We supply machines to apple and pear growers whose crews still pick and prune from ladders.
We want a battery-driven tracked scissor lift platform to carry them along the rows, 200 a year.

1. Carry 500 kg of pickers and crates. Each widened side must also bear one picker of 100 kg.
2. Floor at least 1.6 m above ground when raised and no more than 0.95 m when stowed. A full lift takes no more than 20 s.
3. Stowed, no more than 2.25 m long, 1.55 m wide and 2.25 m high. Deck at least 1.5 m long.
4. Widen to at least 2.2 m overall. The pickers set each side separately without getting off, and stay guarded.
5. Travel at 2 km/h or more when stowed and no more than 1 km/h when raised. Climb and hold a 10 degree slope, stowed and fully loaded, on soft ground. Ground clearance at least 110 mm.
6. Refuse to lift on ground steeper than 6 degrees.
7. 48 V supply and 4 kW of travel power. Eight hours' work from one charge, refilled overnight from a 230 V socket.
8. Electrics to IP44. Expect rain, dust, leaves and mud.
9. Control from the deck and from a radio handset. Stop from deck and ground. The deck must come down with the power dead.
10. Mass 900 kg with batteries, for farm trailers.
11. A standard car radio (ISO 7736 opening, 182 x 53 mm) for the crew.
12. Works cost no more than 8,000 euros. Growers' workshops must be able to replace wearing parts from trade catalogues.

**Design reasoning**

**What the rows ask for**

The hard cases are a full deck at any height, a picker at the outer edge of a widened side, and a loaded climb on soft ground. I estimate the machine at 1,033 kg, so it moves 1,533 kg, or 15.0 kN. At 10 degrees the slope takes 2.6 kN. Soft ground at a tenth of the weight takes 1.5 kN, which makes 4.1 kN at the tracks.

**One scissor stage, two cylinders**

Two stages would put a second layer of arms under a floor that must stow below 0.95 m. One stage is enough. Its arms are 1,430 mm from pin to pin, which fits under a 1,676 mm deck, and swing from 5.8 to 54.8 degrees. The floor goes from 840 to 1,863 mm.

The deck rises up to 6.9 mm for each millimetre of cylinder. With 500 kg aboard and about 320 kg of deck and frames, each of two cylinders needs 820 x 9.81 x 6.9 / 2 = 28 kN, about 29 with friction. A 50 mm bore at 16 MPa gives 31 kN.

A single middle cylinder loses. It would stand in the lane that the hoses need, and it would load its cross bar at mid-span with 58 kN x 670 / 4 = 9.7 kN m. With two cylinders, 210 mm each side of the middle, the bar sees 29 kN x 125 mm = 3.6 kN m even if the arms don't clamp its ends. In 55 mm S355 bar that is 222 MPa.

The inner arms take the cylinders' thrust, so they are 80 x 40 x 8 tube with doublers. The outer arms are 4 mm thick. All eight arm ends are one flame-cut foot, and eight joints share one 25 mm pin. The arms turn in bought bronze bushes with graphite, and the cylinders' eyes are lined with PTFE, so neither needs grease. The sliding ends run on nylon rollers with sealed needle bearings.

**Widening without leaving the guard**

A fixed 2.2 m deck breaks the 1.55 m limit. Hinged flaps alone would each have to be about 420 mm deep, half as heavy again to fold by hand, and the rail would have to reach out as far. Slides alone would each need about 440 mm of travel, which cuts the span between their rollers from 275 to about 135 mm.

So each slide travels 300 mm and carries its own posts and rail, and a flap adds 275 mm beyond its hinge. Upright, the flap is a toe board. The top rail lifts and lays outward over the lowered flap.

A 100 kg picker at the flap's edge stands 647 mm outside the outer rollers. The inner pair takes 981 x 647 / 275 = 2.3 kN from the picker, and the slide's own weight on top, on 6004 bearings. Each slide has a 40 mm cylinder limited to 2 MPa, which pushes with 2.5 kN and pulls with 1.5 kN.

**Tracks and drives across the nose**

Each track has five bottom rollers. Two sit on a rocker that swings 4 degrees each way, so the belt follows humps that rigid rollers would bridge. The belt is a catalogue 180 x 60 x 51, and a ten-tooth sprocket drives it at 95.5 mm radius.

Two 2 kW motors at 2,900 rpm drive through 40:1 planetary reducers. Each sprocket gets 6.6 x 40 x 0.94 = 248 N m, so the tracks pull 2 x 248 / 0.0955 = 5.2 kN against the 4.1 needed. A worm gear at 65% efficiency would give 3.6 kN, so the motors would have to climb beyond their rating.

Motor, reducer and brake are 410 mm long in line. Two sets fit across the 958 mm between the chassis walls. The 16 N m brakes could hold 13 kN at the tracks, and the reducers' 500 N m peak allows 10.5 kN; the slope needs 2.6. The 30 mm shaft of 42CrMo4 sees 94 MPa in torsion at the reducer's 500 N m peak, before the keyways. Its outer bearing is self-aligning, in a housing that is bolted down only where the shaft has placed it.

**Batteries: cost against mass**

Eight 12 V, 100 Ah lead batteries give 48 V and 9.6 kWh, and weigh 240 kg. A lithium pack would save well over 100 kg and bring the mass near its target, but it costs far more. The cost aim speaks for lead, which the model has, but the buyer has yet to choose. The batteries sit low between the tracks, in two banks beside the hose lane.

**Making 200 a year**

Nothing here repays a die. Frames are sawn tube and laser-cut plate, folded where needed and welded, then powder coated. S355 goes into most of the chassis frame, the scissor, the rails and the flaps. The deck and most of the slides are S235. Folded S355 needs inside radii of 8 mm at 5 mm thickness and 10 mm at 6 mm. Bores of bosses, sprocket hubs and the gate's tube are finished after welding, because the weld pulls them.

Wheels are turned from C45, with bearing seats for 6204s. Floors are embossed on the turret punch. Cylinders, power unit, reducers, motors, bearings and most controls are bought.

**Hoses, cables and dead power**

A drag chain climbs from the lane to the deck with four slide hoses and one control cable. Each lift cylinder has a single hose. A sealed valve board allows full speed only when stowed, and a quarter of it when raised. Tilt, overload and top switches bar lifting.

The stop button and a key switch on the column open the main contactor's loop. A battery switch under the rear of the chassis does the same job from the ground, and a pull handle beside it opens the lowering valve.

**Building and servicing it**

The chassis is welded first. Then come electrical panel, drives, track frames, shafts and belts; power unit, batteries and covers; scissor and cylinders; deck, slides, column and gate. Belts go on with the idler slack, and a screw tensions them.

For service the deck goes to the top and two hooks swing over the lower axles. At full load each would hold 8.0 kN x 0.71 / 2 = 2.8 kN.

**Check against the brief**

- Load: missed over the machine's life. The cylinder force is to be worked out again once the stronger arms and taller guards are weighed; so far 29 kN is needed with friction and 31 available. The frames are to be tested. The cylinder lugs' welds are the hottest place, at an estimated 236 MPa. Fillets that carry load bear about 36 MPa two million times, so these last 2,000,000 x (36 / 236)³ = 7,100 full lifts, 35 days at 200 a day. The lugs, the bar that bends at their welds with up to 222 MPa, the inner arms and all their welds must be made strong enough for the machine's whole life.
- Picker on a widened side: not shown yet. The picker's roller load is worked above; the slide's weight has to be added, and slide and flap are to be tested.
- Heights: met, 840 mm stowed (at most 950) and 1,863 mm raised (at least 1,600). The widened floor lies 48 mm lower, and a plain edge there would trip pickers. So each side of the deck floor is folded down over 75 mm, on eight ribs, and ends 9 mm above the slide's floor. It lies between the rail posts and stops 12 mm short of the upright flap.
- Lift time: met, 0.59 l at 2.4 l/min is 15 s, of 20 allowed.
- Stowed size: met, about 2.03 x 1.40 x 2.02 m, within 2.25 x 1.55 x 2.25. Deck length: met, 1.68 m against 1.5.
- Widened: met, 2.51 m against 2.2, each side on its own.
- Guards: missed. The side rail is 1,030 mm above the floor, about 950 when laid out, as are the front wings. The gate is only 836, and the bars that slide out beside the wings 682. The sides have no middle rail, elastic straps close the gaps beside the gate, and the gate opens outward. Markets that ask for 1.1 m will need taller guards. Every machine must have them, also laid out and right across the widened front, with middle rails. In place of the straps, bars must slide behind fixed rear rails, as the front ones do, beside a narrower gate that opens inward. How a middle rail lays out with the top one, and what the taller posts must bear, has to be worked out.
- Speed: met, 2.6 km/h against 2, and 0.65 when raised, where 1 is allowed.
- Slope: met by calculation, 5.2 kN of pull for 4.1; grip to be tested.
- Ground clearance: met, 130 mm under the cylinder brackets, with 110 asked.
- Tilt: met, lifting is barred at 5 degrees, short of the 6. Stability at full height is to be tested.
- Supply and travel power: met, 48 V and 4 kW.
- Working day: to be tested. Creeping for 8 h takes 1.5 kN x 0.18 m/s x 8 h = 2.2 kWh at the tracks, and 200 lifts take 1.3 kWh. The 850 W charger returns up to 8.5 kWh in ten hours.
- IP44: to be tested. Each unit has its own case. The car radio's face alone would be open to the rain, so a sealed, hinged cover closes over it. While that is open, the radio is still the weak spot, so one with a splash-proof face must replace it.
- Controls, stops and dead-power lowering: met, by joystick and radio handset, stop button and battery switch, and the pull handle.
- Mass: missed, by about 133 kg. Lead is the main cause, and the miss stays open. Stronger lift parts and taller guards will add to the mass. Does the buyer accept this, or a dearer lithium pack of under 240 - 133 = 107 kg, less what they add?
- Radio: met, the column's opening is 182 x 53 mm.
- Cost: not costed. Parts and hours have to be priced against the 8,000 euros before release. Lead batteries, shared feet and pins, and frames without dies serve it.
- Wearing parts: met for belts, bearings and bushes; missed for sprockets and rollers, which are our own parts. These must become catalogue parts, with their seats altered to suit. The gate's tube has 5 mm walls, so that its bore takes a catalogue bronze bush; with 3 mm walls the bush would be our own part too.

The model below doesn't yet have the stronger lift parts, the taller guards with their bars and gate, the catalogue sprockets and rollers, or the splash-proof radio, and I won't release it without them.

design.py (build123d, millimetres) builds the pieces and their assembly, and ends with product, the parts list, where each made piece names the folder of its shop programs. Its other words: bodies: what moves as one, the first standing still; joins: how the copies of a body hold; joints: a tree, each at 0 in the pose drawn; stops: copies that meet at the end of a range; loops: pins that close a linkage; couples: gears, screws, belts and cables; rolls: how it runs on the floor; springs: their two ends; cables: drawn only; order: each copy with the way it comes from, and how far; show: about six seconds of the product at work; along: threaded on before the wire is fixed; carries: the load of its use; yearly: how many are made in a year; spec: the ratings, loads, sizes and flows of such a product; drives: what moves each axis; tools: tool points with their payload. Part 1 of 5:

FILE: design.py
"""Tracked orchard scissor platform, 48 V, 500 kg. x to the machine's right, y forward, z up."""

import math

from build123d import *


# ---- Tracks. Places on the side of the machine are (y, z).
TRACK_X = 580
BELT_W, BELT_LINKS, BELT_CARCASS, BELT_CORD, BELT_LUG = 180, 51, 18, 17, 12
HORN_H, HORN_X = 24, (10, 20)
WHEEL_D, WHEEL_W, WHEEL_DISH, GROOVE_W, GROOVE_D = 140, 70, 5, 44, 64
CARRIER_D, CARRIER_GROOVE_D = 104, 55
ROLLER_Z = BELT_LUG + BELT_CARCASS + WHEEL_D / 2
ROLLERS = [(-455, ROLLER_Z), (-230, ROLLER_Z), (440, ROLLER_Z)]
ROCKER, ROCKER_REACH, ROCKER_SWING = (100, 177), 110, 4
ROCKER_ROLLERS = [(ROCKER[0] + s * ROCKER_REACH, ROLLER_Z - 0.5) for s in (-1, 1)]  # they carry most, and sink into the rubber
SPROCKET, IDLER, CARRIER = (610, 250), (-575, 242), (105, 269.5)
SPROCKET_TEETH, SPROCKET_ROOT_R, SPROCKET_TIP_R, SPROCKET_T = 10, 78.5, 92, 15
FRAME_W, FRAME_T, FRAME_TOP = 100, 6, 212
FRAME_GAP = FRAME_W - 2 * FRAME_T
FRAME_IN, FRAME_OUT = TRACK_X - FRAME_W / 2, TRACK_X + FRAME_W / 2
FRAME_SLOTS, FRAME_SLOT_Z, FRAME_SLOT_H = [(-435, 92), (-185, 135), (5, 90), (260, 90), (502, 85)], 172, 36
ROCKER_W, ROCKER_BOSS = FRAME_GAP - 2, FRAME_GAP - 6
AXLE_THREAD, AXLE_HOLE, AXLE_END, RELIEF = 16, 16.5, 32, 4
AXLE_L, ROCKER_AXLE_L, SPACER_D, SPACER_SPIGOT, SPACER_PLAY = 130, 120, 28, 18, 0.25
WHEEL_BEARING, DRIVE_BEARING, SLIDE_BEARING = (20, 47, 14, 28.6), (25, 52, 18, 33.6), (20, 42, 12, 27)  # 6204, self-aligning 2205, 6004
BEARING_SPAN, BEARING_PRESS = WHEEL_W - 2 * WHEEL_DISH, 0.01
OUTRIGGER, OUTRIGGER_Y = (60, 40, 4), (-110, 335)
FLANGE, FLANGE_T, FLANGE_Z, FLANGE_BOLTS = 130, 10, 230, (96, 70)
FORK_H, FORK_REACH, YOKE_T, STEM_W, STEM_L = 60, 88, 10, 40, 250
GUIDE, GUIDE_Y, TENSION_BED_Y, TENSION_BED_T, JACK_T = (50, 50, 4), (-425, -195), (-435, -170), 5, 15
JACK_Y = GUIDE_Y[1]  # the jack's plate closes the guide tube, which takes the belt's recoil in tension
STEM_END = IDLER[0] + FORK_REACH + STEM_L
SHAFT_D, SHAFT_X, KEY, KEY_X = 30, 415, (8, 7, 63), (449, TRACK_X)  # key 8 x 7, DIN 6885
HUB_D, HUB_SPIGOT, HUB_L, HUB_SCREW, SHAFT_WASHER = 60, 55, 70, 20, (32, 6)
HOUSING_D, HOUSING_T, HOUSING_BOSS, HOUSING_PCD = 116, 8, 66, 92
HOUSING_HOLE = 14  # the housing floats on its M10 bolts until the shaft, seated in the reducer, has placed it
REDUCER_D, REDUCER_L, REDUCER_PILOT, REDUCER_PCD, RATIO = 120, 150, 80, 100, 40
MOTOR_L, MOTOR_FLANGE_T, MOTOR_BOLTS, BRAKE_L, BRAKE_PCD = 210, 12, 102, 50, 94

# ---- Chassis
TUBE, LIGHT_TUBE, BEARER = (40, 40, 4), (40, 40, 2), (40, 20, 2)
RAIL_TUBE = (40, 40, 3)
PIVOT_BEAM, CORNER_Y = (40, 80, 6), -675  # with the solid corner blocks it bears the couple of cylinders and scissor feet
CHASSIS_X, CHASSIS_REAR, CHASSIS_FRONT, CHASSIS_LOW, CHASSIS_TOP = 485, -830, 712, 145, 420
RAIL_X, RAIL_IN, RAIL_Z, RAIL_LOW = CHASSIS_X - 20, CHASSIS_X - 40, CHASSIS_TOP - 20, CHASSIS_TOP - 40
REAR_POST_Y, REAR_TIE_Y, BAY_BEAM_Y, MID_TIE_Y, FRONT_POST_Y = -715, -759, -460, 365, CHASSIS_FRONT - 20
WALL_T = 6
S355_BEND = {5: 8, 6: 10}  # the inside radius of folded S355, by its thickness
RIVET_NUT = {5: (7, 12, 5), 8: (11, 16, 7)}  # hole, length, and the depth at which the thread begins
WALL_X = CHASSIS_X - WALL_T
BEARER_Y = (-230, -20, 250, FRONT_POST_Y - 40)
PAN_T, PAN_Z, PAN_Y = 3, 165, (BAY_BEAM_Y + 20, 668)
PAN_TOP = PAN_Z + PAN_T
LANE_X, LANE_T, LANE_Y, LANE_L, LANE_SCREW_X, LANE_SCREWS = 105, 2, -45, 710, 90, (-300, -95, 95, 300)
CHANNEL_Y, CHANNEL_T, CHANNEL_TOP, CHANNEL_LIP = (-5, 645), 5, 477, 37
ROLLER_STOP_Y, ROLLER_STOP_T = (-90, -10), 15  # 2 mm behind the rollers when the cylinders are fully out
HOOK, HOOK_T, HOOK_REACH, HOOK_SCREW = (-70, 452), 6, 105, (10, 8, 16, 7, 13)  # shoulder, its length, head, its height, thread length
REST_X, REST_Y, REST_D, REST_Z, REST_PAD = 511, (-520, 670), 40, 412, 18
FRONT_PLATE_T, FRONT_BOLT_Z = 3, (214, 353)
COVER_T, COVER_SCREW_X, SIDE_COVER_Y, SIDE_COVER_SCREWS = 1.5, 300, (-520, 8), (-460, -140)
BATTERY, BATTERY_POST, BANK_Y, STRAP_FOOT = (330, 172, 220), 135, -50, 364
BATTERY_X, BATTERY_Y = LANE_X + (BATTERY[0] + 1) / 2, [BANK_Y + (k - 1.5) * BATTERY[1] for k in range(4)]
BATTERY_TOP = PAN_TOP + BATTERY[2]
BANK_HALF, PAN_X = 2 * BATTERY[1] + 0.5, LANE_X + BATTERY[0] + 1 + PAN_T
PUMP_Y, PUMP_Z, PUMP_BOLTS = 70, 250, (136, 90)
PORT_X, PORT_Y, PORT_Z = 70, (-24, 0, 24), 285
PANEL, PANEL_Y, PANEL_SCREWS = (860, 190, 6), 440, (836, 166)
PANEL_TOP = PAN_TOP + PANEL[2]
# On the electrical panel: the case (x, y, height) and the places of its middle
UNITS = {
    "Motor controller": ((170, 120, 60), [(320, 0), (-320, 0)]),
    "Charger": ((220, 135, 75), [(-110, 0)]),
    "Main contactor": ((60, 50, 80), [(45, -45)]),
    "Main fuse": ((90, 36, 35), [(52, 50)]),
    "Converter": ((70, 45, 30), [(130, -48)]),
    "Tilt switch": ((40, 45, 25), [(200, -48)]),
}
STUDS, STUD_D, STUD_H = {"Motor controller": 5, "Main contactor": 2, "Main fuse": 2}, 12, 14
BOARD, BOARD_AT, BOARD_HOLES, BOARD_POST = (110, 76, 1.6), (167, 47), (100, 66), 10
CASE, CASE_T, CASE_SCREWS = (130, 104, 84), 3, (116, 90)  # the valve board's sealed case
BOARD_PLUGS = {"supply": (-38, -28), "trunk": (0, -28), "tilt": (38, -28), "valves": (0, 28), "pressure": (48, 22), "right": (48, 8), "left": (48, -10),
               "loop": (-48, 5), "height": (-48, -13)}
# The leads that leave the case by its rear wall: the plug, the shift from its middle, the height of the entry, the diameter
ENTRIES = {"supply": ("supply", (0, 0), 48, 5), "tilt": ("tilt", (0, 0), 48, 5), "valves": ("valves", (-18, 0), 50, 9), "pressure": ("pressure", (0, 0), 66, 5),
           "right": ("right", (0, 0), 56, 5), "left": ("left", (0, 0), 46, 5), "loop in": ("loop", (0, -4), 50, 2.5), "loop out": ("loop", (0, 4), 56, 2.5),
           "stowed": ("height", (0, -4), 36, 4), "top": ("height", (0, 4), 43, 4)}
TRUNK_ENTRY = 64  # in the left wall
INLET_Z, INLET_SCREWS, EARTH_Z = 290, 80, 345
# The ground station, under the rear of the chassis and clear of deck and arms: battery switch and lowering pull
STATION_Y, STATION_T, STATION_X, STATION_Z, STATION_TOP = REAR_POST_Y - 10, 4, (-RAIL_IN, -285), 260, 325
ISOLATOR_X, ISOLATOR, ISOLATOR_SCREWS, ISOLATOR_STUDS, PULL_X = -400, (62, 70, 80), 86, 30, -322
STUB_X, STUB_Z = 77, 215  # lowering valve and pressure switch on the power unit

# ---- Scissor. On an arm, u runs along the tube from the centre pin and v across it.
ARM, ARM_TUBE, ARM_U, ARM_CRANK = (40, 80), 620, 714, 40
INNER_ARM, OUTER_ARM = (*ARM, 8), (*ARM, 4)
DOUBLER, DOUBLER_U = (70, 5), (-350, 100)  # the cylinders bend each inner arm with 4.2 kN m, and 1.7 sideways: 180 MPa at the bar
INNER_X, OUTER_X = 360, 415
FOOT, FOOT_R, FOOT_KNEE = (-808, 445), 22, 23  # the knee lies so near the tube that it clears the deck's rear plate at full height
RISE, LIFT_DOWN, LIFT_UP = 930, 785, 238
ARM_HALF = math.hypot(ARM_U, ARM_CRANK)
CROSS_U, OUTER_CROSS_U, CROSS_SHIFT, LOW_CROSS, TOP_CROSS = 570, 585, 12, (80, 40, 3), (60, 40, 3)
BAR_U, BAR_D, ROD_PIN_U = -160, 55, -235
PIN_D, BUSH_D, BUSH_L, BUSH_FLANGE, BOSS_D, BOSS_L = 25, 30, 18, 2.5, 40, 49
LUG_T, LUG_GAP = 8, 46
PIN_GRIP, CENTRE_GRIP, PIN_HEAD, PIN_END = LUG_GAP + 2 * LUG_T, 110, (30, 9), 26
GLIDE_D, GLIDE_W, LOWER_GLIDE_X, UPPER_GLIDE_X = 50, 34, 446, 433
GLIDE_BEARING, GLIDE_COLLAR, GLIDE_WASHER = (20, 37, 30, 25), 34, (33, 1.5)  # needle bearing NA 6904, sealed
GLIDE_RING = GLIDE_BEARING[2] + 1  # the inner ring stands out at both sides
CLIP, CLIP_TAPER = (19, 23, 1.2), 0.6  # DIN 471, 20 x 1.2: 2.6 wide at its back
# Two proximity switches look at the right inner foot: one is covered only while the deck is stowed, the other until it is at the top
SENSOR_R, SENSOR_ANGLES, SENSOR_L, SENSOR_GAP, SENSOR_X, SENSOR_T = 60, (3, 46), 50, 3, 324, 6
RAM_X, RAM_FOOT, RAM_STROKE = 210, (-745, 230), 150
RAM_BORE, RAM_D, RAM_ROD, RAM_NECK, RAM_BARREL, RAM_PISTON, RAM_PORT = 50, 60, 30, 125, 400, 190, 170


def scissor(rise):
    """The centre pin and the slope of the arms' tubes, when the deck's pivots stand `rise` above the feet."""
    angle = math.asin(rise / 2 / ARM_HALF)
    return (FOOT[0] + ARM_HALF * math.cos(angle), FOOT[1] + rise / 2), angle - math.atan2(ARM_CRANK, ARM_U)


def rod_pin(rise):
    (y, z), slope = scissor(rise)
    return y + ROD_PIN_U * math.cos(slope), z + ROD_PIN_U * math.sin(slope)


CENTRE, ARM_SLOPE = scissor(RISE)
GLIDE_Y, PIVOT_Z = 2 * CENTRE[0] - FOOT[0], FOOT[1] + RISE
ROD_PIN = rod_pin(RISE)
RAM_SHUT = math.dist(RAM_FOOT, rod_pin(RISE - LIFT_DOWN))
RAM_OUT = math.dist(RAM_FOOT, ROD_PIN) - RAM_SHUT

# ---- Drag chain: the slope of each link from the chassis up; the first ones stay on their tray
CHAIN_PITCH, CHAIN_H, CHAIN_W, CHAIN_PIN, CHAIN_BEND, CHAIN_START, CHAIN_LYING = 67, 50, 94, 20, 50, (-365, 425), 3
CHAIN_SLOPES = [0, 0, 0, 9, 29, 47, 56, 61, 71, 87, 102, 114, 121, 123, 121, 117, 108, 102, 103, 111, 145, 183]
CHAIN_PIVOTS = [CHAIN_START]
for slope in map(math.radians, CHAIN_SLOPES):
    CHAIN_PIVOTS.append((CHAIN_PIVOTS[-1][0] + CHAIN_PITCH * math.cos(slope), CHAIN_PIVOTS[-1][1] + CHAIN_PITCH * math.sin(slope)))
TRAY_Y, TRAY_Z = (-470, -240), CHAIN_START[1] - CHAIN_H / 2
HANGER_X, HANGER_W, HANGER_T, HANGER_PIN_L = 48.5, 130, 4, 10
CHAIN_END = CHAIN_PIVOTS[-1]
CHAIN_EXIT = (CHAIN_END[0] - 100, CHAIN_END[1] - 45)  # where the deck grips the hoses, clear of the last link as it swings
HOSE, TRUNK, HOSE_PITCH, HOSE_CLAMP, CLAMP_SQUEEZE = 11, 12, 14, (74, 24, 16), 1.5

# ---- Deck
DECK_Y, DECK_LOW, FLOOR_Z, FLOOR_T, FLOOR_X = 838, 1345, 1625, 3, 580
# Each side of the floor is folded down toward the lower slide: its reach and drop, half its length, and the ribs under it
FLOOR_EDGE, FLOOR_EDGE_Y, EDGE_RIB_Y = (75, 39), 710, (-665, -475, -285, -95, 95, 285, 475, 665)
EDGE_SLOPE = math.atan2(FLOOR_EDGE[1], FLOOR_EDGE[0])
END_T, END_X, END_TOP, END_NOTCH = 5, 640, 1590, (577, 1425)
DECK_IN = DECK_Y - END_T
JOIST_X, JOIST_Z, END_TUBE_X = (95, 325, 560), FLOOR_Z - FLOOR_T - 20, 624
BEAM_X, BEAM_T, BEAM_FLANGE, BEAM_TOP = 480, 4, 40, 1520
GLIDE_WAY_Y, GLIDE_WAY, GLIDE_GATE_Y = (-30, 780), (44, 10), 745
WAY_RIB_Y, WAY_RIB_T, BEAM_TIE_Y = (40, 230, 420, 610), 4, 442  # ribs carry the glide way; a tie at each side of the chain's loop keeps the beams from twisting, 140 MPa
TREAD, TREAD_PITCH = (25, 4, 1), 70  # a raised lug's length, width and height; the lugs of the chequer plate are embossed
DECK_FOOT_W, DECK_FOOT_T, DECK_FOOT_Z, DECK_FOOT_X = 60, 4, 1300, (450, 545)
STEP_X, STEP_W, STEP_T, STEP_Z, STEP_BOLTS = 180, 220, 4, (1190, 1452), (150, 60)
STEP_BOLT_Z = 1402
PEDAL, PEDAL_D, LEAD_HOLE, TRUNK_HOLE_Z = (-320, -735), 170, (-572, 1453), 1450
LEAD_HOLE_D, TRUNK_HOLE_D, BEAM_HOLE = 16, 50, (45 - DECK_IN, 1480)

# ---- Side slides, flaps and rails
SLIDE_TRAVEL, SLIDE_TOP, SLIDE_Y, SLIDE_IN = 300, 1575, 801, 260
SLIDE_TUBE, SLIDE_RIB, EDGE_TUBE, SLIDE_SHEET = (50, 50, 2), (30, 30, 2), (25, 25, 2), 2
SLIDE_RIB_Y = (-450, 0, 450)
RUNNER, RUNNER_T, RUNNER_X, RUNNER_Z = (30, 55), 6, (10, 640), 1551
COPE, COPE_R = 5, S355_BEND[RUNNER_T] + RUNNER_T  # the ends of a slide's long tubes fit round the runners' bends, and are welded all round
SLIDE_ROLLER_X, SLIDE_ROLLER_GAP = (610, 335), 4
PUSH_X, PUSH_Z, PUSH_GAP, PUSH_LUG_T = (90, 555), 1444, 42, 6
PUSH_BORE, PUSH_D, PUSH_ROD, PUSH_NECK, PUSH_BARREL, PUSH_PISTON = 40, 50, 25, 28, 415, 42
PUSH_PORTS = (PUSH_PISTON - 5, PUSH_PISTON + 25 + SLIDE_TRAVEL + 5)  # one beyond each end of the piston's travel
POST_X, POST_Y, POST_Z, POST_TUBE = 608, 745, (1712, 2583), (40, 40, 3)
SLIDE_X = POST_X + SLIDE_TUBE[0] / 2
SOCKET, SOCKET_TOP, SOCKET_BOLT_Z = (45, 45, 2), 1812, (1797, 1767)
SOCKET_DRAIN_Z = SLIDE_TOP + 9  # lets out the rain that runs down the open posts
SOCKET_Y, NUT_PLATE = POST_Y - (SOCKET[1] - 2 * SOCKET[2] - LIGHT_TUBE[1]) / 2, (30, 12)  # the bolts draw the post against one wall of its socket
RAIL_D, RAIL_TOP, RAIL_BEND, RAIL_FOOT, RAIL_BOLT_Z, RAIL_LIFT = 30, 2640, 60, 2330, 2362, 196
RAIL_PIN, POST_SLOT, POST_NOTCH, POST_WINDOW, LEDGE = 12, 12.6, 32, 38, (16, 35, 6)
RAIL_WASHER, RAIL_SPRING = (24, 1), (0.6, 1.5)  # the friction washer; the curved washer's thickness and fitted height
RAIL_GRIP = LIGHT_TUBE[1] / 2 + RAIL_WASHER[1] + RAIL_SPRING[1]
FOLD_Z = RAIL_BOLT_Z + RAIL_LIFT
LEDGE_Z, SLOT_Z = FOLD_Z - RAIL_D / 2, (RAIL_BOLT_Z + (POST_SLOT - RAIL_PIN) / 2, FOLD_Z - (POST_SLOT - RAIL_PIN) / 2)
# An index bolt at each front post locks the rail: by a tab when it stands, by its leg when it is laid out. Another locks each flap upright
INDEX_PIN, INDEX_HOLE, INDEX_EAR_T, INDEX_L, RAIL_LOCK_X, RAIL_TAB = 8, 10, 8, 22, 55, (24, 5, 9)
FLAP_HINGE, FLAP_Y, FLAP_TOP, FLAP_TAIL, FLAP_BEND, FLAP_SHEET = (682.5, 1560), 747, 1835, 46, 75, 2
FLAP_RAIL_Z, FLAP_HOLE, FLAP_HOLE_PITCH, FLAP_ROWS, FLAP_TOP_LUGS = 1597.5, 34, 79, [(1637, 18), (1708, 17), (1772, 18)], (1809, 17)
FLAP_LUG_Y, FLAP_LUG_T, FLAP_STOP_T, FLAP_PIN, FLAP_WASHER = (689, FLAP_Y + 3), 5, 8, 16, 2  # the flap floats 1 each way between its washers, which are picked to suit
FLAP_GAP = FLAP_LUG_Y[1] - FLAP_LUG_Y[0] - FLAP_LUG_T
FLAP_SPRING, FLAP_SPRING_FREE, FLAP_SPRING_Y = (2.5, 11.25, 3.1, 6), 30, 708  # wire, mean radius, pitch and whole coils; degrees of preload
CATCH, BUFFER = (730, 1700), (20, 6, 11)
CATCH_X = (POST_X + SOCKET[0] / 2, FLAP_HINGE[0] - EDGE_TUBE[0] / 2 - FLAP_SHEET - BUFFER[1])
BAR_Y, BAR_Z, FRONT_BAR_D, FRONT_BAR_X, BAR_CLAMP_X = 812, 2293, 28, (195, 618), 601
BRACKET_T, SADDLE, SADDLE_BOLTS = 6, (34, 4, 1), 56  # the saddle's width, thickness, and the gap by which it squeezes
EYE_Z, SNAP_HOOK, SNAP_GATE = 2290, (4, 9, 56), (1.5, 18, 4)  # wire, radius and length; the gate's wire, length and root

# ---- Front guards and column
GUARD_TUBE, GUARD_Y, GUARD_LOW, GUARD_BEND = (25, 25, 3), DECK_Y + 12.5, 1440, 50
HOOP_X, HOOP_KNEE, HOOP_LEAN, HOOP_REACH = 184.5, 2590, 45, 203
WING_X, WING_TOP, WING_SCREW_Z = 567.5, 2560, (1460, 1505)
WING_PANEL_X, WING_HOLE, WING_PITCH = (172, 580), 12, (36, 65)
UPPER_PANEL_Z, LOWER_PANEL_Z = (2075, 2320), (1435, 1728)
COLUMN_X, COLUMN_REAR, COLUMN_TOP, COLUMN_T = 170, 735, 2635, 1.5
NOSE = [(949, DECK_LOW), (998, 1533), (998, 2421), (931, COLUMN_TOP)]
TAB_Z, TAB_SCREW_Y, TAB_SCREWS = (2208, 1720), 802, (30, 56)
COLUMN_SHIM = HOOP_X - GUARD_TUBE[0] / 2 - COLUMN_X  # the column's clearance in the hoop, packed at the tabs
DOOR_X, DOOR_Z, DOOR_LOCK = 150, (1660, 2258), (-110, 1942)
DOOR_AXIS, DOOR_SWING, CAM_Z, LOCK_SCREWS = (DOOR_X - 10, COLUMN_REAR + 8), 102.5, 35, (5, -35)
LOCK_WINDOW = (22.5, 90.5)  # for a 22 x 90 swing handle, with room for the coat
RADIO, RADIO_Z = (182, 53), 2445  # opening to ISO 7736
RADIO_COVER, RADIO_COVER_SCREWS = (204, 74, 36), (218, 76)
SPEAKER, SPEAKER_D, SPEAKER_HOLE, SPEAKER_PCD = (930, 2335), 124, 96, 112
KEY_SWITCH, DESK_Y, SELECTOR_X, STOP_X, SWITCH_HOLE = (792, 2585), 795, (-120, -65, 65), 120, 22.5
LID_SCREW, CAP_SCREW_Z = (115, 750), 2618
RECEIVER, RECEIVER_SCREWS = (919, 1675), (78, 120)

# ---- Gate
GATE_POST, GATE_POST_TOP, GATE_PAD, GATE_BASE_T, GATE_BOLTS = (530, -800), 2515, (100, 60, 12), 10, (74, 34)
GATE_POST_LOW = FLOOR_Z + GATE_PAD[2] + GATE_BASE_T
GATE_HINGE, GATE_LUG_T, GATE_LUG_Z, GATE_TUBE, GATE_PIN = (-535, -842), 6, 2190, (32, 5), 16
GATE_BAR_D, GATE_BAR_Z, GATE_END, GATE_BEND = 22, (2260, 2450), 561, 50
GATE_PLATE_X = (-260, 175)
GATE_STOP_REACH, GATE_STOP_TIP = 57, 8
GATE_LOW, GATE_HIGH = GATE_LUG_Z + GATE_LUG_T + 3, GATE_POST_TOP - 4
GATE_SPRING, GATE_SPRING_FREE, GATE_SPRING_LEG, GATE_SPRING_Z = (3.5, 19, 4.2, 9), 120, 38, GATE_LOW + 5  # it shuts the gate with 2.5 N m, against 1.9 on a slope of 5 degrees
LATCH, LATCH_Z, LATCH_T, LATCH_LIP, LATCH_LIFT, TONGUE_Z = (598, GATE_HINGE[1] - 6), (2322, 2380), 4, 14, 12, 2356
# The tongue rides up on a rest, its nose lifts the bolt, and the bolt drops into a slot
TONGUE_T, TONGUE_NOSE, TONGUE_SLOT, LATCH_REST_X, LATCH_REST_T = 4, (-11, 20, 28), (18, 10), -21, 6  # the nose's side, its knee and its angle

X, Y, Z = Vector(1, 0, 0), Vector(0, 1, 0), Vector(0, 0, 1)
SIDES = (1, -1)
UP, DOWN = (Align.CENTER, Align.CENTER, Align.MIN), (Align.CENTER, Align.CENTER, Align.MAX)
CUT = Mode.SUBTRACT


# ==== Sketches that many pieces share

def polar(centre, radius, angle):
    return centre[0] + radius * math.cos(angle), centre[1] + radius * math.sin(angle)


def wrap(*circles):
    """The outline drawn anticlockwise round circles (x, y, r): r = 0 is a corner, a negative r a hollow."""
    pairs = list(zip(circles, circles[1:] + circles[:1]))
    ways = [math.atan2(b[1] - a[1], b[0] - a[0]) + math.asin((a[2] - b[2]) / math.dist(a[:2], b[:2])) - math.pi / 2 for a, b in pairs]
    with BuildSketch() as sketch:
        with BuildLine():
            for k, (a, b) in enumerate(pairs):
                if a[2]:
                    turn = math.copysign((math.copysign(1, a[2]) * (ways[k] - ways[k - 1])) % math.tau, a[2])
                    ThreePointArc(*(polar(a, a[2], ways[k] - f * turn) for f in (1, 0.5, 0)))
                Line(polar(a, a[2], ways[k]), polar(b, b[2], ways[k]))
        make_face()
    return sketch.sketch


def outline(*corners):
    """A polygon through corners (x, y), or (x, y, radius) where it is rounded."""
    points = [Vector(c[:2]) for c in corners]
    if sum(a.cross(b).Z for a, b in zip(points, points[1:] + points[:1])) < 0:
        return outline(*corners[::-1])
    circles = []
    for k, corner in enumerate(corners):
        back, on = (points[k - 1] - points[k]).normalized(), (points[(k + 1) % len(points)] - points[k]).normalized()
        radius = corner[2] if len(corner) > 2 else 0
        centre = points[k] + (back + on) * (radius / abs(back.cross(on).Z)) if radius else points[k]
        circles.append((centre.X, centre.Y, math.copysign(radius, on.cross(back).Z)))
    return wrap(*circles)


def mirrored(*corners):
    """The outline of which these corners are the right half."""
    return outline(*corners, *[(-c[0], *c[1:]) for c in corners[::-1]])


def folded(points, thickness, radius=None):
    """The section of folded sheet: one face runs through the points, and the metal lies to its left."""
    radius, points = radius or thickness, [Vector(p) for p in points]
    lefts = [Z.cross(b - a).normalized() for a, b in zip(points, points[1:])]
    near, far = [], []
    for p, a, b in zip(points, lefts[:1] + lefts, lefts + lefts[-1:]):
        q, turn = p + (a + b) * (thickness / (1 + a.dot(b))), a.cross(b).Z
        near.append((p.X, p.Y, 0 if abs(turn) < 1e-6 else radius + thickness * (turn > 0)))
        far.append((q.X, q.Y, 0 if abs(turn) < 1e-6 else radius + thickness * (turn < 0)))
    return outline(*near, *far[::-1])


def box_section(width, height, wall):
    with BuildSketch() as sketch:
        RectangleRounded(width, height, 1.5 * wall)
        RectangleRounded(width - 2 * wall, height - 2 * wall, wall / 2, mode=CUT)
    return sketch.sketch


def ring_section(diameter, bore):
    with BuildSketch() as sketch:
        Circle(diameter / 2)
        Circle(bore / 2, mode=CUT)
    return sketch.sketch


def lathe(*points):
    """A half section (radius, z), to be revolved about z."""
    return Plane.XZ * outline(*points)


def thread_end(diameter, shoulder, tip):
    """The half section of a male thread, from its relief at the shoulder to the axis at its tip."""
    way, r = math.copysign(1, tip - shoulder), diameter / 2
    return [(r - 1.5, shoulder), (r - 1.5, shoulder + RELIEF * way), (r, shoulder + RELIEF * way), (r, tip - 1.5 * way), (r - 1.5, tip), (0, tip)]


def pcd(centre, diameter, count, start=0):
    return [polar(centre, diameter / 2, math.radians(start + 360 * k / count)) for k in range(count)]


def corners(centre, spans):
    return [(centre[0] + i * spans[0] / 2, centre[1] + j * spans[1] / 2) for i in SIDES for j in SIDES]


def sawn(section, length):
    """A length of box tube (width, height, wall), along z."""
    with BuildPart() as tube:
        extrude(box_section(*section), amount=length)
    return tube.part


def sleeve(diameter, bore, length, edge=0.5):
    with BuildPart() as ring:
        extrude(ring_section(diameter, bore), amount=length)
        chamfer(ring.edges().filter_by(GeomType.CIRCLE), edge)
    return ring.part


def bent(section, points, radius):
    """Tube that runs through the points, with one radius at all bends."""
    start, heading = Vector(points[0]), (Vector(points[1]) - Vector(points[0])).normalized()
    with BuildPart() as tube:
        with BuildLine() as path:
            FilletPolyline(*points, radius=radius)
        sweep(Plane(start, Y if abs(heading.X) > 0.5 else X, heading) * section, path.wire())
    return tube.part


def spring_path(size, start, end, first, last):
    """A torsion spring's coil, clockwise up z from the angle `start` to `end`, and its legs: each a tangent's length, then further moves."""
    _, radius, pitch, coils = size
    coil = Helix(pitch, pitch * (coils + (start - end) % 360 / 360), radius, lefthand=True, mode=Mode.PRIVATE).rotate(Axis.Z, start)
    legs = []
    for t, way, (length, *moves) in ((0, -1, first), (1, 1, last)):
        legs.append([coil @ t, coil @ t + (coil @ t).cross(Z).normalized() * way * length])
        for move in moves:
            legs[-1].append(legs[-1][-1] + Vector(move))
    return coil, legs


def torsion_spring(size, *ends):
    coil, legs = spring_path(size, *ends)
    with BuildPart() as spring:
        with BuildLine() as path:
            add(coil)
            for tangent, (root, *knees) in zip((-(coil % 0), coil % 1), legs):
                way = (knees[0] - root).normalized()
                start = Spline(root, root + way * size[0], tangents=(tangent, way)) @ 1
                FilletPolyline(start, *knees, radius=2 * size[0]) if len(knees) > 1 else Line(start, *knees)
        wire = path.wire()
        sweep(Plane(wire @ 0, z_dir=wire % 0) * Face(Wire.make_circle(size[0] / 2)), wire)
    return spring.part


def tread_lugs(size, pitch=TREAD_PITCH, centre=(0, 0)):
    """Herringbone lugs over a field of this size: (x, y, angle)."""
    columns, rows = (int(side // pitch) for side in size)
    return [(centre[0] + pitch * (i - (columns - 1) / 2), centre[1] + pitch * (j - (rows - 1) / 2), 45 * (-1) ** (i + j)) for j in range(rows) for i in range(columns)]


def tread_plate(blank, thickness, lugs):
    length, width, height = TREAD
    with BuildPart() as plate:
        extrude(blank, amount=thickness)
        lug = extrude(mirrored((length / 2 + height, -width / 2 - height), (length / 2 + height, width / 2 + height)), amount=height, taper=45, mode=Mode.PRIVATE)
        add([Pos(x, y, thickness) * Rot(Z=angle) * lug for x, y, angle in lugs])
        add([Pos(x, y) * Rot(Z=angle) * lug for x, y, angle in lugs], mode=CUT)
    return plate.part


# ==== Tracks

def belt_line(depth):
    """The belt's loop, `depth` outside the face that the wheels run on."""
    r = WHEEL_D / 2 + depth
    return wrap((*ROLLERS[0], r), (*ROLLERS[-1], r), (*SPROCKET, SPROCKET_ROOT_R + depth), (*IDLER, r))


def make_belt():
    cord = belt_line(BELT_CORD).wire()
    first = cord.param_at_point((SPROCKET[0] + SPROCKET_ROOT_R + BELT_CORD, SPROCKET[1]))

    def links(phase):
        ways = [(first + (k + phase) / BELT_LINKS) % 1 for k in range(BELT_LINKS)]
        return [Location(cord @ t, (0, 0, math.degrees(math.atan2((cord % t).Y, (cord % t).X)))) for t in ways]

    tread = BELT_CORD - BELT_CARCASS
    with BuildPart() as belt:
        extrude(belt_line(BELT_CARCASS) - belt_line(0), amount=BELT_W / 2, both=True)
        # staggered tread bars, and two rows of guide horns on the steel cores
        lug = extrude(mirrored((19, tread + 3), (10, tread - BELT_LUG)), amount=BELT_W / 2 - HORN_X[0] - 2, mode=Mode.PRIVATE)
        horn = extrude(mirrored((12, BELT_CORD - 3), (5, BELT_CORD + HORN_H)), amount=HORN_X[1] - HORN_X[0], mode=Mode.PRIVATE)
        add([p * Pos(Z=HORN_X[0] + 2) * lug for p in links(0.5)] + [p * Pos(Z=-BELT_W / 2) * lug for p in links(0)]
            + [p * Pos(Z=z) * horn for p in links(0.5) for z in (HORN_X[0], -HORN_X[1])])
        # windows for the sprocket's teeth
        with Locations(links(0)):
            Box(30, 2 * BELT_CARCASS + 6, 2 * HORN_X[0] - 1, mode=CUT)
        Box(cord.length, BELT_LUG, BELT_W, align=(Align.CENTER, Align.MAX, Align.CENTER), mode=CUT)  # the tread flattens on the floor
    return belt.part


def wheel_section(diameter, groove):
    """A double-flanged wheel with a dished face and a bearing seat at each side."""
    r, seat, floor = diameter / 2, (WHEEL_BEARING[1] - BEARING_PRESS) / 2, BEARING_SPAN / 2
    half = [(groove / 2, GROOVE_W / 2), (r, GROOVE_W / 2), (r, WHEEL_W / 2 - 1), (r - 1, WHEEL_W / 2), (r - 9, WHEEL_W / 2),
            (r - 9 - WHEEL_DISH, floor), (seat + 1, floor), (seat, floor - 1), (seat, floor - WHEEL_BEARING[2]), (WHEEL_BEARING[1] / 2 - 3, floor - WHEEL_BEARING[2])]
    return lathe(*half, *[(x, -z) for x, z in half[::-1]])


def make_track_wheel():
    with BuildPart() as wheel:
        revolve(wheel_section(WHEEL_D, GROOVE_D))
    return wheel.part


def make_carrier_wheel():
    with BuildPart() as wheel:
        revolve(wheel_section(CARRIER_D, CARRIER_GROOVE_D))
    return wheel.part


def make_bearing_spacer():
    return sleeve(SPACER_D, WHEEL_BEARING[0] + 0.25, BEARING_SPAN - 2 * WHEEL_BEARING[2])


def wheel_spacer(gap):
    """Its spigot is pressed into the bearing and centres the middle spacer, so that the wheel goes between its plates as one."""
    r, seat, bore, length = SPACER_D / 2, (WHEEL_BEARING[0] + BEARING_PRESS) / 2, (AXLE_THREAD + 0.25) / 2, (gap - BEARING_SPAN) / 2 - SPACER_PLAY
    with BuildPart() as spacer:
        revolve(lathe((bore + 0.5, -SPACER_SPIGOT), (seat - 0.5, -SPACER_SPIGOT), (seat, 0.5 - SPACER_SPIGOT), (seat, 0), (r, 0), (r, length - 1), (r - 1, length),
                      (bore + 0.5, length), (bore, length - 0.5), (bore, 0.5 - SPACER_SPIGOT)))
    return spacer.part


def make_wheel_spacer():
    return wheel_spacer(FRAME_GAP)


def make_rocker_spacer():
    return wheel_spacer(ROCKER_W - 2 * FRAME_T)


def track_plate_sketch():
    """The side of a track frame: low at the fixed rollers, arched over the rocker, with ears for carrier and sprocket."""
    first, second, last = ROLLERS
    with BuildSketch() as sketch:
        add(wrap((-540, FRAME_TOP, 0), (-528, 190, 10), (*first, 28), (-342, -210, -300), (*second, 28), (-90, 52, -80), (300, 52, -80), (*last, 28),
                 (*SPROCKET, HOUSING_D / 2 + 2), (450, FRAME_TOP + 30, -30), (CARRIER[0] + 52, FRAME_TOP + 15, -15), (*CARRIER, 28), (CARRIER[0] - 52, FRAME_TOP + 15, -15)))
        with Locations(*ROLLERS, CARRIER):
            Circle(AXLE_HOLE / 2, mode=CUT)
        with Locations(ROCKER):
            Circle((PIN_D + 0.3) / 2, mode=CUT)
        with Locations(SPROCKET):
            Circle(22, mode=CUT)
    return sketch.sketch


def make_outer_track_plate():
    with BuildPart() as plate:
        with BuildSketch():
            add(track_plate_sketch())
            for y, length in FRAME_SLOTS:
                with Locations((y, FRAME_SLOT_Z)):
                    SlotOverall(length, FRAME_SLOT_H, mode=CUT)
            with Locations(pcd(SPROCKET, HOUSING_PCD, 4, 45)):
                Circle(5.5, mode=CUT)
            with Locations((ROCKER[0] - 24, ROCKER[1] + 18)):
                Circle(3, mode=CUT)  # M6, for the pin's flag
        extrude(amount=FRAME_T)
    return plate.part


def make_inner_track_plate():
    with BuildPart() as plate:
        with BuildSketch():
            add(track_plate_sketch())
            for y, length in FRAME_SLOTS[::2]:
                with Locations((y, FRAME_SLOT_Z)):
                    SlotOverall(length, FRAME_SLOT_H, mode=CUT)
            with Locations([(y, FRAME_TOP) for y in OUTRIGGER_Y]):
                RectangleRounded(OUTRIGGER[0] + 0.4, 2 * OUTRIGGER[1], 3, mode=CUT)
        extrude(amount=FRAME_T)
    return plate.part


def make_outrigger():
    return sawn(OUTRIGGER, FRAME_OUT - FRAME_T - CHASSIS_X - FLANGE_T)


def make_outrigger_flange():
    with BuildPart() as flange:
        with BuildSketch():
            RectangleRounded(FLANGE, FLANGE, 10)
            with GridLocations(*FLANGE_BOLTS, 2, 2):
                Circle(5, mode=CUT)  # M10
        extrude(amount=FLANGE_T)
    return flange.part


def make_rocker_plate():
    drop = ROCKER_ROLLERS[0][1] - ROCKER[1]
    with BuildPart() as plate:
        with BuildSketch():
            add(wrap((-ROCKER_REACH, drop, 22), (0, -215, -150), (ROCKER_REACH, drop, 22), (88, -55, 26), (0, 0, 30), (-88, -55, 26)))
            Circle((BOSS_D + 0.3) / 2, mode=CUT)
            with Locations((-ROCKER_REACH, drop), (ROCKER_REACH, drop)):
                Circle(AXLE_HOLE / 2, mode=CUT)
        extrude(amount=FRAME_T)
    return plate.part


def make_rocker_boss():
    return sleeve(BOSS_D, BUSH_D, ROCKER_BOSS)


def make_rocker_pin():
    with BuildPart() as pin:
        Cylinder((PIN_D - 0.05) / 2, FRAME_W + 6, align=DOWN)
        chamfer(pin.edges().filter_by(GeomType.CIRCLE), 1)
    return pin.part


def make_pin_flag():
    with BuildPart() as flag:
        with BuildSketch():
            add(wrap((0, 0, 22), (30, 0, 12)))
            Circle((PIN_D + 0.2) / 2, mode=CUT)
            with Locations((30, 0)):
                Circle(3.3, mode=CUT)
        extrude(amount=4)
    return flag.part


def make_tension_bed():
    with BuildPart() as bed:
        Box(FRAME_W - 4, TENSION_BED_Y[1] - TENSION_BED_Y[0], TENSION_BED_T, align=UP)
    return bed.part


def make_stem_guide():
    return sawn(GUIDE, GUIDE_Y[1] - GUIDE_Y[0])


def make_jack_plate():
    low = FRAME_TOP + TENSION_BED_T - IDLER[1]
    with BuildPart() as plate:
        with BuildSketch():
            add(mirrored((40, low), (40, 26, 8)))
            Circle(6, mode=CUT)  # M12
        extrude(amount=JACK_T)
    return plate.part


def make_fork_cheek():
    with BuildPart() as cheek:
        with BuildSketch():
            add(outline((-22, -FORK_H / 2, 14), (FORK_REACH + 4, -FORK_H / 2, 2), (FORK_REACH + 4, FORK_H / 2, 2), (-22, FORK_H / 2, 14)))
            Circle(AXLE_HOLE / 2, mode=CUT)
        extrude(amount=FRAME_T)
    return cheek.part


def make_fork_yoke():
    with BuildPart() as yoke:
        Box(FRAME_GAP, FORK_H - 6, YOKE_T, align=UP)
    return yoke.part


def make_fork_stem():
    with BuildPart() as stem:
        Box(STEM_W, STEM_W, STEM_L, align=UP)
    return stem.part


def make_sprocket():
    with BuildPart() as sprocket:
        with BuildSketch():
            Circle(SPROCKET_ROOT_R)
            with PolarLocations(0, SPROCKET_TEETH):
                add(outline((SPROCKET_ROOT_R - 4, -11), (SPROCKET_TIP_R, -6, 4), (SPROCKET_TIP_R, 6, 4), (SPROCKET_ROOT_R - 4, 11)))
            Circle((HUB_SPIGOT + 0.3) / 2, mode=CUT)
        extrude(amount=SPROCKET_T)
    return sprocket.part


def make_sprocket_hub():
    r, half = SHAFT_D / 2, HUB_L / 2
    with BuildPart() as hub:
        revolve(lathe((r + 1, -half), (HUB_D / 2 - 1, -half), (HUB_D / 2, 1 - half), (HUB_D / 2, -SPROCKET_T / 2), (HUB_SPIGOT / 2, -SPROCKET_T / 2),
                      (HUB_SPIGOT / 2, half - 1), (HUB_SPIGOT / 2 - 1, half), (r + 1, half), (r, half - 1), (r, 1 - half)))
        Box(r + 3.3, KEY[0], HUB_L, align=(Align.MIN, Align.CENTER, Align.CENTER), mode=CUT)
        with Locations(Plane.YZ * Pos(0, HUB_SCREW)):
            Cylinder(4, HUB_D, align=UP, mode=CUT)  # M8, over the key
    return hub.part


def make_drive_shaft():
    r, collar, seat = (SHAFT_D - 0.02) / 2, TRACK_X + HUB_L / 2 - SHAFT_X, FRAME_OUT - SHAFT_X
    neck = seat + DRIVE_BEARING[2] - 0.5
    with BuildPart() as shaft:
        revolve(lathe((0, 0), (r - 1, 0), (r, 1), (r, collar), (19, collar), (19, seat - 3), (16, seat - 3), (16, seat), (DRIVE_BEARING[0] / 2, seat),
                      (DRIVE_BEARING[0] / 2, neck - 0.5), (DRIVE_BEARING[0] / 2 - 0.5, neck),
                      (AXLE_THREAD / 2, neck), (AXLE_THREAD / 2, neck + 3), *thread_end(AXLE_THREAD, neck + 3, neck + AXLE_END)))
        with BuildSketch(Plane.YZ.offset(SHAFT_D / 2 - 4)):
            with Locations([(0, x - SHAFT_X) for x in KEY_X]):
                SlotOverall(KEY[2], KEY[0], rotation=90)
        extrude(amount=KEY[1], mode=CUT)
    return shaft.part


def make_shaft_washer():
    return sleeve(SHAFT_WASHER[0], AXLE_THREAD + 0.25, SHAFT_WASHER[1])


def make_key():
    with BuildPart() as key:
        with BuildSketch():
            SlotOverall(KEY[2], KEY[0])
        extrude(amount=KEY[1])
    return key.part


def make_bearing_housing():
    seat, depth = (DRIVE_BEARING[1] - BEARING_PRESS) / 2, DRIVE_BEARING[2]
    with BuildPart() as housing:
        revolve(lathe((seat + 1, 0), (HOUSING_D / 2, 0), (HOUSING_D / 2, HOUSING_T - 1), (HOUSING_D / 2 - 1, HOUSING_T), (HOUSING_BOSS / 2, HOUSING_T),
                      (HOUSING_BOSS / 2, depth + 2), (HOUSING_BOSS / 2 - 1, depth + 3), (22, depth + 3), (22, depth), (seat, depth), (seat, 1)))
        with Locations(pcd((0, 0), HOUSING_PCD, 4, 45)):
            Cylinder(HOUSING_HOLE / 2, HOUSING_T, align=UP, mode=CUT)
    return housing.part


# The drive train lies along z, outboard up, with z = 0 at the face by which each unit is bolted on

def make_reducer():
    with BuildPart() as case:
        Cylinder(REDUCER_D / 2, REDUCER_L, align=DOWN)
        Cylinder(REDUCER_PILOT / 2, 4, align=UP)
        with BuildSketch(Plane.XY.offset(-REDUCER_L)):
            RectangleRounded(REDUCER_D, REDUCER_D, 6)
        extrude(amount=20)
        revolve(lathe((0, 4), (25.05, 4), (25.05, -74.9), (48, -74.9), (48, -120.1), (17.55, -120.1), (17.55, -REDUCER_L), (0, -REDUCER_L)), mode=CUT)
        with Locations(pcd((0, 0), REDUCER_PCD, 6)):
            Cylinder(4, 18, align=DOWN, mode=CUT)
        with Locations([(*p, -REDUCER_L) for p in corners((0, 0), (MOTOR_BOLTS, MOTOR_BOLTS))]):
            Cylinder(4, 20, align=UP, mode=CUT)
    return case.part


def make_reducer_output():
    with BuildPart() as carrier:
        revolve(lathe((SHAFT_D / 2, 4), (25, 4), (25, -75), (45, -75), (45, -105), (0, -105), (0, -68), (SHAFT_D / 2, -68)))
        with Locations((0, 0, 4)):
            Box(SHAFT_D / 2 + 3.3, KEY[0], 72, align=(Align.MIN, Align.CENTER, Align.MAX), mode=CUT)
    return carrier.part


def make_reducer_input():
    with BuildPart() as sun:
        revolve(lathe((0, -105.1), (24, -105.1), (24, -120), (17.5, -120), (17.5, 2 - REDUCER_L), (9.5, 2 - REDUCER_L), (9.5, -112), (0, -112)))
        with Locations((0, 0, -REDUCER_L)):
            Box(12.3, 6, 38, align=(Align.MIN, Align.CENTER, Align.MIN), mode=CUT)
    return sun.part


def make_motor():
    r = REDUCER_D / 2 - 2
    with BuildPart() as stator:
        with BuildSketch():
            RectangleRounded(REDUCER_D, REDUCER_D, 6)
            with GridLocations(MOTOR_BOLTS, MOTOR_BOLTS, 2, 2):
                Circle(4.5, mode=CUT)
        extrude(amount=-MOTOR_FLANGE_T)
        Cylinder(r, MOTOR_L, align=DOWN)
        with Locations((-r - 8, 0, -150)):
            Box(30, 56, 60)  # terminal box
        revolve(lathe((0, 0), (12.55, 0), (12.55, -24.9), (35.5, -24.9), (35.5, 24.9 - MOTOR_L), (12.55, 24.9 - MOTOR_L), (12.55, -MOTOR_L), (0, -MOTOR_L)), mode=CUT)
        with Locations([(*p, -MOTOR_L) for p in pcd((0, 0), BRAKE_PCD, 3)]):
            Cylinder(2.5, 14, align=UP, mode=CUT)
    return stator.part


def make_motor_rotor():
    with BuildPart() as rotor:
        revolve(lathe((0, 36), (9.5, 36), (9.5, 0), (12.5, 0), (12.5, -25), (35, -25), (35, 25 - MOTOR_L), (12.5, 25 - MOTOR_L), (12.5, -MOTOR_L), (0, -MOTOR_L)))
        with Locations((0, 0, 4)):
            Box(12, 6, 30, align=(Align.MIN, Align.CENTER, Align.MIN))
        with Locations((0, 0, -MOTOR_L)):
            Box(16, 16, 24, align=DOWN)
    return rotor.part


def make_brake():
    with BuildPart() as brake:
        revolve(lathe((15, 0), (55, 0), (55, -BRAKE_L), (15, -BRAKE_L), (15, -18.1), (40.5, -18.1), (40.5, -7.9), (15, -7.9)))
        with Locations(pcd((0, 0), BRAKE_PCD, 3)):
            Cylinder(2.75, BRAKE_L, align=DOWN, mode=CUT)
    return brake.part


def make_brake_disc():
    with BuildPart() as disc:
        with BuildSketch(Plane.XY.offset(-18)):
            Circle(40)
            Rectangle(16.05, 16.05, mode=CUT)
        extrude(amount=10)
    return disc.part


# ==== Chassis

def drilled_top(section, length, places, diameter):
    """Box tube with holes through the wall that faces +y."""
    with BuildPart() as tube:
        extrude(box_section(*section), amount=length)
        with Locations([Plane((0, 0, z), z_dir=Y) for z in places]):
            Cylinder(diameter / 2, section[1], align=UP, mode=CUT)
    return tube.part


def make_side_rail():
    return drilled_top(RAIL_TUBE, CHASSIS_FRONT - CORNER_Y, [CHASSIS_FRONT - y for y in SIDE_COVER_SCREWS], RIVET_NUT[5][0])


def make_corner_block():
    """The solid end of a side rail, deepest where the pivot beam meets it."""
    beam, post, low = CHASSIS_REAR + TUBE[0], REAR_POST_Y - 20, CHASSIS_TOP - PIVOT_BEAM[1]
    with BuildPart() as block:
        with BuildSketch():
            add(outline((CHASSIS_REAR, RAIL_LOW), (beam, RAIL_LOW), (beam, low), (post, low), (post, RAIL_LOW), (CORNER_Y, RAIL_LOW), (CORNER_Y, CHASSIS_TOP), (CHASSIS_REAR, CHASSIS_TOP)))
            with Locations((post, RAIL_LOW)):
                Circle(4, mode=CUT)  # relief for the post's edge
        extrude(amount=RAIL_TUBE[0])
    return block.part


def make_pivot_beam():
    return sawn(PIVOT_BEAM, 2 * RAIL_IN)


def make_rear_beam():
    return sawn(TUBE, 2 * CHASSIS_X)


def make_rear_tie():
    return sawn(TUBE, 2 * RAIL_IN)


def make_cover_tie():
    return drilled_top(RAIL_TUBE, 2 * RAIL_IN, [RAIL_IN + s * COVER_SCREW_X for s in SIDES], RIVET_NUT[5][0])


def make_bay_beam():
    return sawn(RAIL_TUBE, 2 * WALL_X)


def make_ram_tie():
    return sawn(RAIL_TUBE, BAY_BEAM_Y - REAR_POST_Y - 40)


def make_rear_post():
    return drilled_top(TUBE, RAIL_LOW - CHASSIS_LOW, [INLET_Z - CHASSIS_LOW + s * INLET_SCREWS / 2 for s in SIDES], RIVET_NUT[5][0])


def make_front_post():
    return drilled_top(TUBE, RAIL_LOW - CHASSIS_LOW, [z - CHASSIS_LOW for z in FRONT_BOLT_Z], RIVET_NUT[8][0])


def make_bearer():
    return sawn(BEARER, 2 * WALL_X)


def make_chassis_wall():
    with BuildPart() as wall:
        with BuildSketch():
            add(outline((REAR_POST_Y + 20, CHASSIS_LOW), (FRONT_POST_Y - 20, CHASSIS_LOW), (FRONT_POST_Y - 20, RAIL_LOW), (REAR_POST_Y + 20, RAIL_LOW)))
            with Locations([p for y in OUTRIGGER_Y for p in corners((y, FLANGE_Z), FLANGE_BOLTS)]):
                Circle(5.5, mode=CUT)
            with Locations(SPROCKET):
                Circle((REDUCER_PILOT + 0.3) / 2, mode=CUT)
            with Locations(pcd(SPROCKET, REDUCER_PCD, 6, 30)):
                Circle(4.5, mode=CUT)
        extrude(amount=WALL_T)
    return wall.part


STRAP_SCREWS = [(s * BATTERY_X, BANK_Y + e * STRAP_FOOT) for s in SIDES for e in SIDES]


def make_floor_pan():
    with BuildPart() as pan:
        extrude(Plane.XZ.offset(-PAN_Y[1]) * folded([(-PAN_X, 20), (-PAN_X, 0), (PAN_X, 0), (PAN_X, 20)], PAN_T), amount=PAN_Y[1] - PAN_Y[0])
        with Locations(*STRAP_SCREWS, *corners((0, PUMP_Y), PUMP_BOLTS), *corners((0, PANEL_Y), PANEL_SCREWS)):
            Cylinder(3.3, PAN_T, align=UP, mode=CUT)
    return pan.part


def make_lane_wall():
    height = CHASSIS_TOP - PAN_TOP
    with BuildPart() as wall:
        extrude(Plane.XZ * folded([(0, 0), (0, height), (-27, height)], LANE_T), amount=LANE_L / 2, both=True)
        with Locations([(LANE_SCREW_X - LANE_X, y, height) for y in LANE_SCREWS]):
            Cylinder(RIVET_NUT[5][0] / 2, LANE_T, align=DOWN, mode=CUT)
    return wall.part

def make_ram_bracket():
    low, tie, under = REAR_POST_Y - 20, REAR_TIE_Y - 20, CHASSIS_TOP - PIVOT_BEAM[1]
    with BuildPart() as bracket:
        with BuildSketch():
            add(outline((low + 34, CHASSIS_LOW - 15), (low - 10, CHASSIS_LOW - 15, 10), (CHASSIS_REAR + 40, 195, 20), (CHASSIS_REAR + 40, CHASSIS_TOP - 4),
                        (tie, CHASSIS_TOP - 4), (tie, under), (tie + 36, under), (low + 34, 290, 20), (low + 34, CHASSIS_LOW + 40), (low, CHASSIS_LOW + 40),
                        (low, CHASSIS_LOW - 0.2), (low + 34, CHASSIS_LOW - 0.2)))
            with Locations(RAM_FOOT):
                Circle((PIN_D + 0.3) / 2, mode=CUT)
        extrude(amount=LUG_T)
    return bracket.part


def make_foot_lug():
    low = RAIL_LOW - FOOT[1]
    with BuildPart() as lug:
        with BuildSketch():
            add(wrap((-18, low, 0), (REAR_TIE_Y - 20 - FOOT[0], low, 0), (REAR_TIE_Y - 20 - FOOT[0], CHASSIS_TOP - FOOT[1], 0), (0, 0, 24)))
            Circle((PIN_D + 0.3) / 2, mode=CUT)
        extrude(amount=LUG_T)
    return lug.part


def make_roller_channel():
    with BuildPart() as channel:
        extrude(folded([(CHANNEL_T, 0), (CHANNEL_T, CHANNEL_TOP - RAIL_LOW), (-CHANNEL_LIP, CHANNEL_TOP - RAIL_LOW)], CHANNEL_T, S355_BEND[CHANNEL_T]),
                amount=(CHANNEL_Y[1] - CHANNEL_Y[0]) / 2, both=True)
    return channel.part


def make_roller_stop():
    (rear, front), top = ROLLER_STOP_Y, HOOK[1] + 14
    with BuildPart() as stop:
        with BuildSketch():
            add(outline((rear, CHASSIS_TOP), (front, CHASSIS_TOP), (front, FOOT[1] + 10, 4), (HOOK[0] + 10, top, 10), (rear, top, 15)))
            with Locations(HOOK):
                Circle(4, mode=CUT)  # M8
        extrude(amount=ROLLER_STOP_T)
    return stop.part


def make_service_hook():
    """Swung forward over the lower axle's collar, it props the raised deck; it is parked on its back."""
    r = (GLIDE_COLLAR + 1) / 2
    seat, back, throat = FOOT[1] - HOOK[1] - 0.5, HOOK[1] - CHASSIS_TOP - COVER_T, HOOK_REACH - 25
    with BuildPart() as hook:
        with BuildSketch():
            add(outline((-16, -15, 14), (throat - r, -15, 4), (throat - r, seat), (HOOK_REACH + r - 4, seat), (HOOK_REACH + r - 4, seat - r, 2),
                        (HOOK_REACH + r + 18, seat - r, 10), (HOOK_REACH + r + 18, back, 25), (35, back, 30), (-16, 13, 12)))
            with Locations(((throat + HOOK_REACH) / 2, seat)):
                SlotCenterToCenter(HOOK_REACH - throat, 2 * r, mode=CUT)
            Circle((HOOK_SCREW[0] + 0.4) / 2, mode=CUT)
        extrude(amount=HOOK_T)
    return hook.part


def make_hook_screw():
    shoulder, length, head, height, threaded = HOOK_SCREW
    with BuildPart() as screw:
        revolve(lathe((0, -threaded), (4, -threaded), (4, 0), (shoulder / 2, 0), (shoulder / 2, length), (head / 2, length), (head / 2, length + height), (0, length + height)))
    return screw.part


def make_rest_base():
    with BuildPart() as base:
        with BuildSketch():
            add(outline((CHASSIS_X - REST_X, -24), (28, -24, 8), (28, 24, 8), (CHASSIS_X - REST_X, 24)))
            Circle(4, mode=CUT)  # drain
        extrude(amount=-8)
    return base.part


def make_rest():
    with BuildPart() as rest:
        extrude(ring_section(REST_D, REST_D - 8), amount=DECK_FOOT_Z - LIFT_DOWN - REST_PAD - REST_Z)
    return rest.part


def make_rest_pad():
    bore = REST_D / 2 - 4
    ribs = [p for z in (-20, -14, -8) for p in ((bore - 1.5, z), (bore + 0.03, z + 3), (bore + 0.03, z + 4), (bore - 1.5, z + 4))]  # as the tube bends them back
    with BuildPart() as pad:
        revolve(lathe((0, -20), *ribs, (bore - 1.5, 0), (REST_D / 2 - 1, 0), (REST_D / 2 - 1, REST_PAD - 2), (REST_D / 2 - 3, REST_PAD), (0, REST_PAD)))
    return pad.part


FRONT_BOLTS = [(x, z) for x in (RAIL_X, 0, -RAIL_X) for z in FRONT_BOLT_Z]


def make_front_plate():
    with BuildPart() as plate:
        with BuildSketch():
            add(mirrored((CHASSIS_X + 2, CHASSIS_LOW + 5, 6), (CHASSIS_X + 2, CHASSIS_TOP, 6)))
            with Locations(FRONT_BOLTS):
                Circle(4.5, mode=CUT)
        extrude(amount=FRONT_PLATE_T)
    return plate.part


FRONT_COVER_HOLES = [(s * x, y) for s in SIDES for x, y in ((COVER_SCREW_X, MID_TIE_Y), (COVER_SCREW_X, FRONT_POST_Y), (LANE_SCREW_X, LANE_Y + LANE_SCREWS[3]), (LANE_SCREW_X, LANE_Y + LANE_SCREWS[2]))]
SIDE_COVER_HOLES = [(RAIL_X, y) for y in SIDE_COVER_SCREWS] + [(LANE_SCREW_X, LANE_Y + y) for y in LANE_SCREWS[:2]]


def make_front_cover():
    rear = SIDE_COVER_Y[1] + 2
    with BuildPart() as cover:
        with BuildSketch():
            add(mirrored((60, 120, 10), (60, rear, 5), (RAIL_IN - 3, rear, 3), (RAIL_IN - 3, CHASSIS_FRONT + FRONT_PLATE_T, 3)))
            with Locations(FRONT_COVER_HOLES):
                Circle(2.75, mode=CUT)
        extrude(amount=COVER_T)
    return cover.part


def make_side_cover():
    (rear, front), notch = SIDE_COVER_Y, ROLLER_STOP_Y[0] - 6
    with BuildPart() as cover:
        with BuildSketch():
            add(outline((78, front, 3), (78, -372, 3), (RAM_X + 45, -372, 15), (RAM_X + 45, rear, 5), (CHASSIS_X - 4, rear, 3), (CHASSIS_X - 4, notch, 3), (RAIL_IN - 3, notch, 3), (RAIL_IN - 3, front, 3)))
            with Locations(SIDE_COVER_HOLES):
                Circle(2.75, mode=CUT)
        extrude(amount=COVER_T)
    return cover.part


def make_chain_tray():
    half, length = LANE_X - LANE_T, TRAY_Y[1] - TRAY_Y[0]
    with BuildPart() as tray:
        extrude(Plane.XZ.offset(-TRAY_Y[1]) * folded([(half, -30), (half, 0), (-half, 0), (-half, -30)], 3), amount=length)
        with Locations([(s * 20, CHAIN_START[0] - 80) for s in SIDES]):
            Cylinder(RIVET_NUT[5][0] / 2, 3, align=DOWN, mode=CUT)
    return tray.part


# ==== Supply, power unit and electrics in the chassis

def make_battery():
    with BuildPart() as battery:
        Box(*BATTERY, align=UP)
        chamfer(battery.edges(), 3)
        with Locations([(s * BATTERY_POST, 0, BATTERY[2]) for s in SIDES]):
            Cylinder(10, 9, align=UP)
            Cylinder(6.5, 15, align=UP)  # M8 terminal bolt
    return battery.part


def make_terminal_cap():
    with BuildPart() as cap:
        revolve(lathe((0, 0), (6.3, 0), (6.3, -3), (13, -3), (13, 4, 3), (0, 4)))
    return cap.part


def make_battery_strap():
    top, foot = BATTERY[2], STRAP_FOOT + 14
    with BuildPart() as strap:
        extrude(Plane.YZ * folded([(-foot, 0), (-BANK_HALF, 0), (-BANK_HALF, top), (BANK_HALF, top), (BANK_HALF, 0), (foot, 0)], 3), amount=20, both=True)
        with Locations([(0, s * STRAP_FOOT) for s in SIDES]):
            Cylinder(3.3, 3, align=UP, mode=CUT)
    return strap.part
